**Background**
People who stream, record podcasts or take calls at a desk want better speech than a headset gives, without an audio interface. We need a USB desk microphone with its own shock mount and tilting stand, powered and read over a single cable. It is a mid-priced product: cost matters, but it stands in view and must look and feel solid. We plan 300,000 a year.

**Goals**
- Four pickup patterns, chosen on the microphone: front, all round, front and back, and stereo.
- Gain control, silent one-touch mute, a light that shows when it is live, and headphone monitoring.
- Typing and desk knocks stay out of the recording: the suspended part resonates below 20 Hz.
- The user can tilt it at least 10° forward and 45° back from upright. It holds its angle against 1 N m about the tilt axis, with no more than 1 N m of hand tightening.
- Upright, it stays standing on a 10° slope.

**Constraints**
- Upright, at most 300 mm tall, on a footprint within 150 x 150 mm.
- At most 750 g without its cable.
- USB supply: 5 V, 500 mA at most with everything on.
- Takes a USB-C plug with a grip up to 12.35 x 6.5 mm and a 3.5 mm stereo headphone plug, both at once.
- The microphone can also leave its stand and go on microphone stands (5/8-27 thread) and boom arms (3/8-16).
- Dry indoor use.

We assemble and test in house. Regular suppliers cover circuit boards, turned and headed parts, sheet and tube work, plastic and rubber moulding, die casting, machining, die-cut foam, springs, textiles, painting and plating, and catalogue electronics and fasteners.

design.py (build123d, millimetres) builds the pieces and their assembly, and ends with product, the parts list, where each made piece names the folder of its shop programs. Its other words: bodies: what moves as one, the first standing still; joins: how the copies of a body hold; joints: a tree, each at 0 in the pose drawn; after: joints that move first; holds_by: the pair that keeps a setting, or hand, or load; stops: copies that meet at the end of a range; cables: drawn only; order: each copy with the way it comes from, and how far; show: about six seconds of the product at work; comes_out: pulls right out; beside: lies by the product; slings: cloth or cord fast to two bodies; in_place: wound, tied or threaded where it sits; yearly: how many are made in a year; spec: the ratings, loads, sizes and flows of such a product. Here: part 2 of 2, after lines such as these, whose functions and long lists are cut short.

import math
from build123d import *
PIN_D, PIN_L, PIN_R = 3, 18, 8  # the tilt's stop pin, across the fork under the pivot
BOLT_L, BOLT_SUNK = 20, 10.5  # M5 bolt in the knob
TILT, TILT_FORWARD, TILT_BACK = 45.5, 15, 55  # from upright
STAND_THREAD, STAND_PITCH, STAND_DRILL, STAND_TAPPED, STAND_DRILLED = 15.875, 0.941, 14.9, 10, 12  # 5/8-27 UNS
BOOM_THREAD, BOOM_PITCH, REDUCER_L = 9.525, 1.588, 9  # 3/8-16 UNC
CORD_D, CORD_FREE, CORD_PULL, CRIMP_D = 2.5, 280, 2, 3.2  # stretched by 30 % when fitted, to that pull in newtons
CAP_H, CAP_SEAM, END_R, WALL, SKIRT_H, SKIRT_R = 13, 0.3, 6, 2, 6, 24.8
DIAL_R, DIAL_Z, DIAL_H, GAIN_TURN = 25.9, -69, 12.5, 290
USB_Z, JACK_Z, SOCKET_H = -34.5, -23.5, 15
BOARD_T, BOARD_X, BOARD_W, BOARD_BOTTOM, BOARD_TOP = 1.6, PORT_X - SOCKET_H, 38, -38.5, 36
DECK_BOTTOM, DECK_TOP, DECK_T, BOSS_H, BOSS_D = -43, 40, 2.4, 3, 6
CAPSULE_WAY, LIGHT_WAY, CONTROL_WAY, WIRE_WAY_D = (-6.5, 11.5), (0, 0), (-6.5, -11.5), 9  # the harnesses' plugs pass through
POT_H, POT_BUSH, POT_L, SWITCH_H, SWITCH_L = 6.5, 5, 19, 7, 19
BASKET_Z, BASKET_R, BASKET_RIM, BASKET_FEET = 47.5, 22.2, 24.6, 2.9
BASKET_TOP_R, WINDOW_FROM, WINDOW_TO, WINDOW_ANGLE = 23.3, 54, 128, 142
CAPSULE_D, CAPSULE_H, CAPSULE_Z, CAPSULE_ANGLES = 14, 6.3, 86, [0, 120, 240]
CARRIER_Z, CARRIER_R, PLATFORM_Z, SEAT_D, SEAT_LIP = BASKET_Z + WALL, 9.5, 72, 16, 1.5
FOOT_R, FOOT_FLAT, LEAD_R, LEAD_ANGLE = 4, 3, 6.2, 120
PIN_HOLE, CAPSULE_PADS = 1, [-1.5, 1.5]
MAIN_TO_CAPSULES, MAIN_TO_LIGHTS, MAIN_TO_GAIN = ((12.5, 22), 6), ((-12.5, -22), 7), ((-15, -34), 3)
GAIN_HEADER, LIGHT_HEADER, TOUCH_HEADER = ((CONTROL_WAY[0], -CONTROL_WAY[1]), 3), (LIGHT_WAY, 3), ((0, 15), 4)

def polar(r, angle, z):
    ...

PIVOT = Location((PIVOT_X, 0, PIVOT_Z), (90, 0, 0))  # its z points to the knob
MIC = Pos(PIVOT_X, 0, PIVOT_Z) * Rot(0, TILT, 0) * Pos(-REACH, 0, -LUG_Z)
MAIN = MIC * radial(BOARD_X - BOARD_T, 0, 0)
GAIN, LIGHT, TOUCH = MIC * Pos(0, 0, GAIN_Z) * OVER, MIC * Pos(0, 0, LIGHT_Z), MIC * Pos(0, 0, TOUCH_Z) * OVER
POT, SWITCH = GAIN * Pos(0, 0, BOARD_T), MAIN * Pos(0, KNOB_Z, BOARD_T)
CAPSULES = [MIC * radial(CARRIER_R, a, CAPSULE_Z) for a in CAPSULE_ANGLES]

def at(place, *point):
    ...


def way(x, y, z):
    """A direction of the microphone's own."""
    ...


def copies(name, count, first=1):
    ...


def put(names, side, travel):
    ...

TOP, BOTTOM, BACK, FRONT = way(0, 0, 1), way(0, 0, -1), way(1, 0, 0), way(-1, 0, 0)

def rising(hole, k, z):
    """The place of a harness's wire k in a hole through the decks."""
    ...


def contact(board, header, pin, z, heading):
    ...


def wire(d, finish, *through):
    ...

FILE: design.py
# Three harnesses plug into the main board's front. Each capsule has a screened lead, whose screen is drawn as a strand along it
wires = [
    *[wire(*((1.3, "grey plastic"), (0.5, "tin"))[k % 2], contact(MAIN, MAIN_TO_CAPSULES, k, 0, FRONT),
           rising(CAPSULE_WAY, k // 2, DECK_TOP - 4), rising(CAPSULE_WAY, k // 2, CARRIER_Z + 2),
           ["mic", at(MIC, *(polar(LEAD_R, LEAD_ANGLE, PLATFORM_Z - 1) + polar(0.8, CAPSULE_ANGLES[k // 2], 0))), TOP],
           ["mic", at(MIC, *polar(1, CAPSULE_ANGLES[k // 2], CAPSULE_Z - 6)), TOP],
           ["mic", at(CAPSULES[k // 2], CAPSULE_PADS[k % 2], 0, -CAPSULE_H / 2 - 0.3), way(*polar(1, CAPSULE_ANGLES[k // 2], 0))])
      for k in range(6)],
    *[wire(0.8, f"{colour} plastic", contact(MAIN, MAIN_TO_LIGHTS, k, 0, FRONT), rising(CONTROL_WAY, k, -5), rising(CONTROL_WAY, k, DECK_TOP - 4),
           rising(CONTROL_WAY, k, CARRIER_Z + 2), *[["mic", at(MIC, k - 1.5, WALL + 1 - BASKET_R, z), TOP] for z in (PLATFORM_Z, WINDOW_TO)],  # taped to a pillar
           contact(TOUCH, TOUCH_HEADER, k, BOARD_T, TOP))
      for k, colour in enumerate(("red", "green", "yellow", "black"))],
    *[wire(0.8, f"{colour} plastic", contact(MAIN, MAIN_TO_LIGHTS, 4 + k, 0, FRONT), ["mic", at(MIC, -4, k - 7, -5), TOP],
           rising(LIGHT_WAY, k, DECK_TOP - 6), contact(LIGHT, LIGHT_HEADER, k, 0, TOP))
      for k, colour in enumerate(("red", "green", "black"))],
    *[wire(0.8, f"{colour} plastic", contact(MAIN, MAIN_TO_GAIN, k, 0, FRONT), contact(GAIN, GAIN_HEADER, k, -BOSS_H - DECK_T - 1, BOTTOM),
           contact(GAIN, GAIN_HEADER, k, 0, BOTTOM))
      for k, colour in enumerate(("red", "yellow", "black"))]]

BLACK, PAINT = "#1c1d1f plastic", "#18191b paint"
POTENTIOMETER = "PCB potentiometer 9 mm, 10k linear, 300 degrees, low body, M7 bush, D shaft 12.5"
ROTARY_SWITCH = "miniature rotary switch 10 mm, 4 positions, 2 poles, D shaft 12, board pins"

FRAME = ["Upper ring-1", "Lower ring-1", *copies("Ring screw", 5), *copies("Friction washer", 2), *copies("Cord", 2)]
product = {
    "name": "USB condenser microphone with shock mount and desk stand",
    "yearly": 300000,
    "pieces": {
        "Stand": {"folder": "stand", "material": "zinc", "finish": PAINT},  # powder coat
        "Pad": {"folder": "pad", "material": "rubber EPDM", "finish": "black rubber"},
        "Friction washer": {"folder": "friction_washer", "material": "PA6", "finish": BLACK},
        "Sleeve nut": {"folder": "sleeve_nut", "material": "cold-heading steel C10C", "finish": "blackened steel"},
        "Adapter": {"folder": "adapter", "material": "PA6-GF30", "finish": BLACK},
        "Pivot knob": {"folder": "pivot_knob", "material": "PA6-GF30", "finish": BLACK},
        "Upper ring": {"folder": "upper_ring", "material": "PA6-GF30", "finish": BLACK},
        "Lower ring": {"folder": "lower_ring", "material": "PA6-GF30", "finish": BLACK},
        "Collar": {"folder": "collar", "material": "PA6-GF30", "finish": BLACK},
        "Shell": {"folder": "shell", "material": "aluminium 5052-H32", "finish": PAINT},
        "Foam": {"folder": "foam", "material": "foam", "finish": "#77786c foam"},
        "Cap": {"folder": "cap", "material": "ABS", "finish": BLACK},
        "Gain dial": {"folder": "gain_dial", "material": "ABS", "finish": BLACK},
        "Pattern knob": {"folder": "pattern_knob", "material": "ABS", "finish": BLACK},
        "Chassis": {"folder": "chassis", "material": "aluminium A380", "finish": "aluminium"},
        "Cup": {"folder": "cup", "material": "ABS", "finish": BLACK},
        "Basket": {"folder": "basket", "material": "PC", "finish": "translucent white plastic"},
        "Carrier": {"folder": "carrier", "material": "ABS", "finish": "white plastic"},
        "Seat": {"folder": "seat", "material": "silicone", "finish": "grey rubber"},
        "Main board": {"folder": "main_board", "material": "FR4", "finish": "green"},
        "Gain board": {"folder": "gain_board", "material": "FR4", "finish": "green"},
        "Light board": {"folder": "light_board", "material": "FR4", "finish": "white"},
        "Touch board": {"folder": "touch_board", "material": "FR4", "finish": "white"},
        "Cord": {"bought": f"braided elastic cord {CORD_D} mm, {CORD_FREE} long, {CORD_PULL} N at 30 % stretch, with crimped end stops", "material": "rubber", "finish": "#b9b9b4 fabric", "grams": 2.5},
        "Capsule": {"bought": "electret microphone capsule 14 x 6.3, cardioid, solder pads, -36 dB", "material": "aluminium", "finish": "aluminium", "grams": 2},
        "USB socket": {"bought": f"USB Type-C receptacle, 16 pins, vertical, {SOCKET_H} mm high", "material": "stainless steel", "finish": "nickel", "grams": 1.2},
        "Headphone socket": {"bought": f"audio jack socket 3.5 mm, stereo, vertical, {SOCKET_H} mm high", "material": "PA6", "finish": "black plastic", "grams": 1},
        "Pattern switch": {"bought": ROTARY_SWITCH, "material": "PA6", "finish": "black plastic", "grams": 2},
        "Switch shaft": {"bought": ROTARY_SWITCH, "material": "aluminium", "finish": "aluminium", "grams": 1},
        "Potentiometer": {"bought": POTENTIOMETER, "material": "zinc steel", "finish": "zinc steel", "grams": 3,
                          "threads": [{"male": True, "d": 7, "pitch": 0.75, "from": [0, 0, POT_H + 0.5], "to": [0, 0, POT_H + POT_BUSH]}]},
        "Potentiometer shaft": {"bought": POTENTIOMETER, "material": "aluminium", "finish": "aluminium", "grams": 1},
        "Potentiometer nut": {"bought": POTENTIOMETER, "material": "brass", "finish": "nickel", "grams": 0.7,
                              "threads": [{"male": False, "d": 7, "pitch": 0.75, "from": [0, 0, 0], "to": [0, 0, 2]}]},
        "Stop pin": {"bought": f"grooved pin {PIN_D} x {PIN_L}, half-length taper grooves, steel, ISO 8745", "material": "steel C45", "finish": "blackened steel", "grams": 1},
        "Thread reducer": {"bought": "microphone thread reducer, 5/8-27 outside, 3/8-16 inside, slotted", "material": "brass", "finish": "brass", "grams": 9,
                           "threads": [{"male": male, "d": d, "pitch": pitch, "from": [0, 0, 0], "to": [0, 0, REDUCER_L]}
                                       for male, d, pitch in ((True, STAND_THREAD, STAND_PITCH), (False, BOOM_THREAD, BOOM_PITCH))]},
        "Pivot bolt": {"bought": f"ISO4017 M5x{BOLT_L}"},
        "Knob washer": {"bought": "ISO7089 M5", "finish": "blackened steel"},
        "Collar screw": {"bought": "ISO7045 M2x8", "finish": "blackened steel"},
        "Ring screw": {"bought": "TAPPING 2.2x9.5", "finish": "blackened steel"},
        "Carrier screw": {"bought": "TAPPING 2.9x9.5"},
        "Board screw": {"bought": "ISO7045 M2.5x6"},
        "Basket screw": {"bought": "ISO7045 M2.5x12"},
        "Cup screw": {"bought": "ISO7045 M2.5x16"}},
    "bodies": {
        "stand": ["Stand-1", "Pad-1", "Stop pin-1", "Sleeve nut-1", "Knob washer-1"],
        "knob": ["Pivot knob-1", "Pivot bolt-1"],
        "frame": FRAME,
        "mic": ["Shell-1", "Foam-1", "Cap-1", "Touch board-1", "Chassis-1", "Main board-1", "USB socket-1", "Headphone socket-1", "Pattern switch-1",
                "Light board-1", "Basket-1", "Carrier-1", "Carrier screw-1", "Gain board-1", "Potentiometer-1", "Potentiometer nut-1", "Cup-1",
                *copies("Collar", 2), *copies("Collar screw", 8), *copies("Board screw", 4), *copies("Basket screw", 3), *copies("Cup screw", 3),
                *copies("Seat", 3), *copies("Capsule", 3)],
        "dial": ["Gain dial-1", "Potentiometer shaft-1"],
        "selector": ["Pattern knob-1", "Switch shaft-1"]},
    "joins": [
        ["Pad-1", "Stand-1", "glue"], ["Stop pin-1", "Stand-1", "press"], ["Pivot knob-1", "Pivot bolt-1", "overmould"],
        *[[disc, "Upper ring-1", "press"] for disc in copies("Friction washer", 2)],
        ["Cap-1", "Basket-1", "snap"], ["Touch board-1", "Cap-1", "glue"],
        # Held by the hubs' crush ribs, which are drawn uncrushed
        ["Gain dial-1", "Potentiometer shaft-1", "press"], ["Pattern knob-1", "Switch shaft-1", "press"],
        ["Potentiometer-1", "Gain board-1", "solder"],
        *[[part, "Main board-1", "solder"] for part in ("USB socket-1", "Headphone socket-1", "Pattern switch-1")],
        *[[f"Capsule-{k}", f"Seat-{k}", "press"] for k in (1, 2, 3)],
        *[[f"Seat-{k}", "Carrier-1", "snap"] for k in (1, 2, 3)],
        # No knots: each cord hangs by its end stops in its ring's keyholes and is stretched over its collar's hooks
        ["Cord-1", "Upper ring-1", "tie"], ["Cord-2", "Lower ring-1", "tie"], ["Cord-1", "Collar-1", "tie"], ["Cord-2", "Collar-2", "tie"]],
    "joints": [
        {"name": "clamp", "type": "screw", "on": "stand", "moves": "knob", "at": at(PIVOT, 0, 0, 0), "axis": [0, -1, 0], "pitch": 0.8,
         "range": [0, 9 * 360], "comes_out": True},
        {"name": "tilt", "type": "hinge", "on": "stand", "moves": "frame", "at": at(PIVOT, 0, 0, 0), "axis": [0, 1, 0], "range": [-TILT - TILT_FORWARD, TILT_BACK - TILT],
         "after": {"clamp": 180}, "holds_by": ["Friction washer-1", "Stand-1"]},
        # The cords give every way, and along the axis nothing stops them
        {"name": "float", "type": "slide", "on": "frame", "moves": "mic", "at": at(MIC, 0, 0, 0), "axis": TOP, "range": [-5, 5], "holds_by": ["Cord-2", "Collar-2"]},
        {"name": "gain", "type": "hinge", "on": "mic", "moves": "dial", "at": at(POT, 0, 0, 0), "axis": TOP, "range": [-GAIN_TURN / 2, GAIN_TURN / 2],
         "holds_by": ["Potentiometer shaft-1", "Potentiometer-1"]},
        # The switch clicks into four positions, 30 degrees apart
        {"name": "pattern", "type": "hinge", "on": "mic", "moves": "selector", "at": at(SWITCH, 0, 0, 0), "axis": BACK, "range": [-60, 30],
         "holds_by": ["Switch shaft-1", "Pattern switch-1"]}],
    "stops": [{"joint": "gain", "at": s * GAIN_TURN / 2, "between": ["Gain dial-1", "Cup-1"]} for s in (-1, 1)]
    + [{"joint": "tilt", "at": end - TILT, "between": ["Upper ring-1", "Stop pin-1"]} for end in (-TILT_FORWARD, TILT_BACK)],
    "slings": [[cord, "frame", "mic"] for cord in copies("Cord", 2)],
    "beside": ["Adapter-1", "Thread reducer-1"],
    # The capsules' leads are soldered in the head; all else is plugged as it goes in. Drawn without plugs and slack
    "cables": wires,

    "order": [
        {"group": "main", "steps": [
            {"put": ["Main board-1"]}, put("USB socket-1", BACK, 10), put("Headphone socket-1", BACK, 10),
            put(["Pattern switch-1", "Switch shaft-1"], BACK, 10)]},
        {"group": "head", "steps": [
            {"put": ["Carrier-1"]},
            put(copies("Seat", 3), TOP, 20), *[put(f"Capsule-{k + 1}", way(*polar(1, a, 0)), 15) for k, a in enumerate(CAPSULE_ANGLES)],
            put("Basket-1", BOTTOM, 100), put("Carrier screw-1", BOTTOM, 15), put("Foam-1", BOTTOM, 100)]},
        {"group": "top", "steps": [{"put": ["Cap-1"]}, put("Touch board-1", BOTTOM, 25)]},
        {"group": "bottom", "steps": [
            {"put": ["Gain board-1"]}, put(["Potentiometer-1", "Potentiometer shaft-1"], BOTTOM, 10), put("Cup-1", BOTTOM, 25),
            put("Potentiometer nut-1", BOTTOM, 15)]},
        {"group": "microphone", "steps": [
            {"put": ["Chassis-1"]}, put("@main", FRONT, 60), put(copies("Board screw", 4), FRONT, 40),
            put("Light board-1", TOP, 15), put("@head", TOP, 20), put(copies("Basket screw", 3), TOP, 110),
            put("@top", TOP, 15), put("Shell-1", BOTTOM, 190),
            put("@bottom", BOTTOM, 20), put(copies("Cup screw", 3), BOTTOM, 25), put("Gain dial-1", BOTTOM, 20),
            put("Collar-1", BOTTOM, 110), {"put": ["Pattern knob-1"], "from": BACK, "travel": 15},
            put("Collar-2", BOTTOM, 50),
            *[put(name, side, 12) for name, side in zip(copies("Collar screw", 8), 2 * [[0, 1, 0], [0, -1, 0], BACK, BACK])]]},
        {"group": "mount", "steps": [
            {"put": ["Upper ring-1"]}, put("Lower ring-1", BOTTOM, 15), put(copies("Ring screw", 5), BOTTOM, 15),
            put("Friction washer-1", [0, -1, 0], 5), put("Friction washer-2", [0, 1, 0], 5),
            put("@microphone", TOP, 90), *[{"put": [cord], "in_place": "threaded"} for cord in copies("Cord", 2)]]},
        {"group": "knob", "steps": [{"put": ["Pivot bolt-1"]}, put("Pivot knob-1", [0, -1, 0], 20)]},
        {"put": ["Stand-1"]}, put("Pad-1", [0, 0, -1], 10), put("Stop pin-1", [0, 1, 0], 20), put("@mount", [0, 0, 1], 40),
        put("Sleeve nut-1", [0, 1, 0], 20), put("Knob washer-1", [0, -1, 0], 10), put("@knob", [0, -1, 0], 20),
        {"group": "adapter", "steps": [{"put": ["Adapter-1"]}, put("Thread reducer-1", [0, 0, -1], 12)]}, put("@adapter", [0, 0, 1], 10)],
    "show": [
        {"light": True, "seconds": 0.6}, {"move": {"clamp": 180}, "seconds": 0.6}, {"move": {"tilt": -TILT}, "seconds": 1.3},
        {"move": {"clamp": 0}, "seconds": 0.6}, {"move": {"gain": 120, "pattern": -60}, "seconds": 1.2},
        {"move": {"float": -3}, "seconds": 0.3}, {"move": {"float": 2}, "seconds": 0.3}, {"move": {"float": 0}, "seconds": 0.3},
        {"light": False, "seconds": 0.5}, {"light": True, "seconds": 0.5}],
    "spec": {"volts": 5, "watts": 2, "grams": 695, "mates": [["Adapter-1", "5/8-27"], ["Thread reducer-1", "3/8-16"]],
             "loads": [{"joint": "clamp", "newton_metres": 1}, {"joint": "tilt", "newton_metres": 3}, {"joint": "gain", "newton_metres": 1.5}]}}
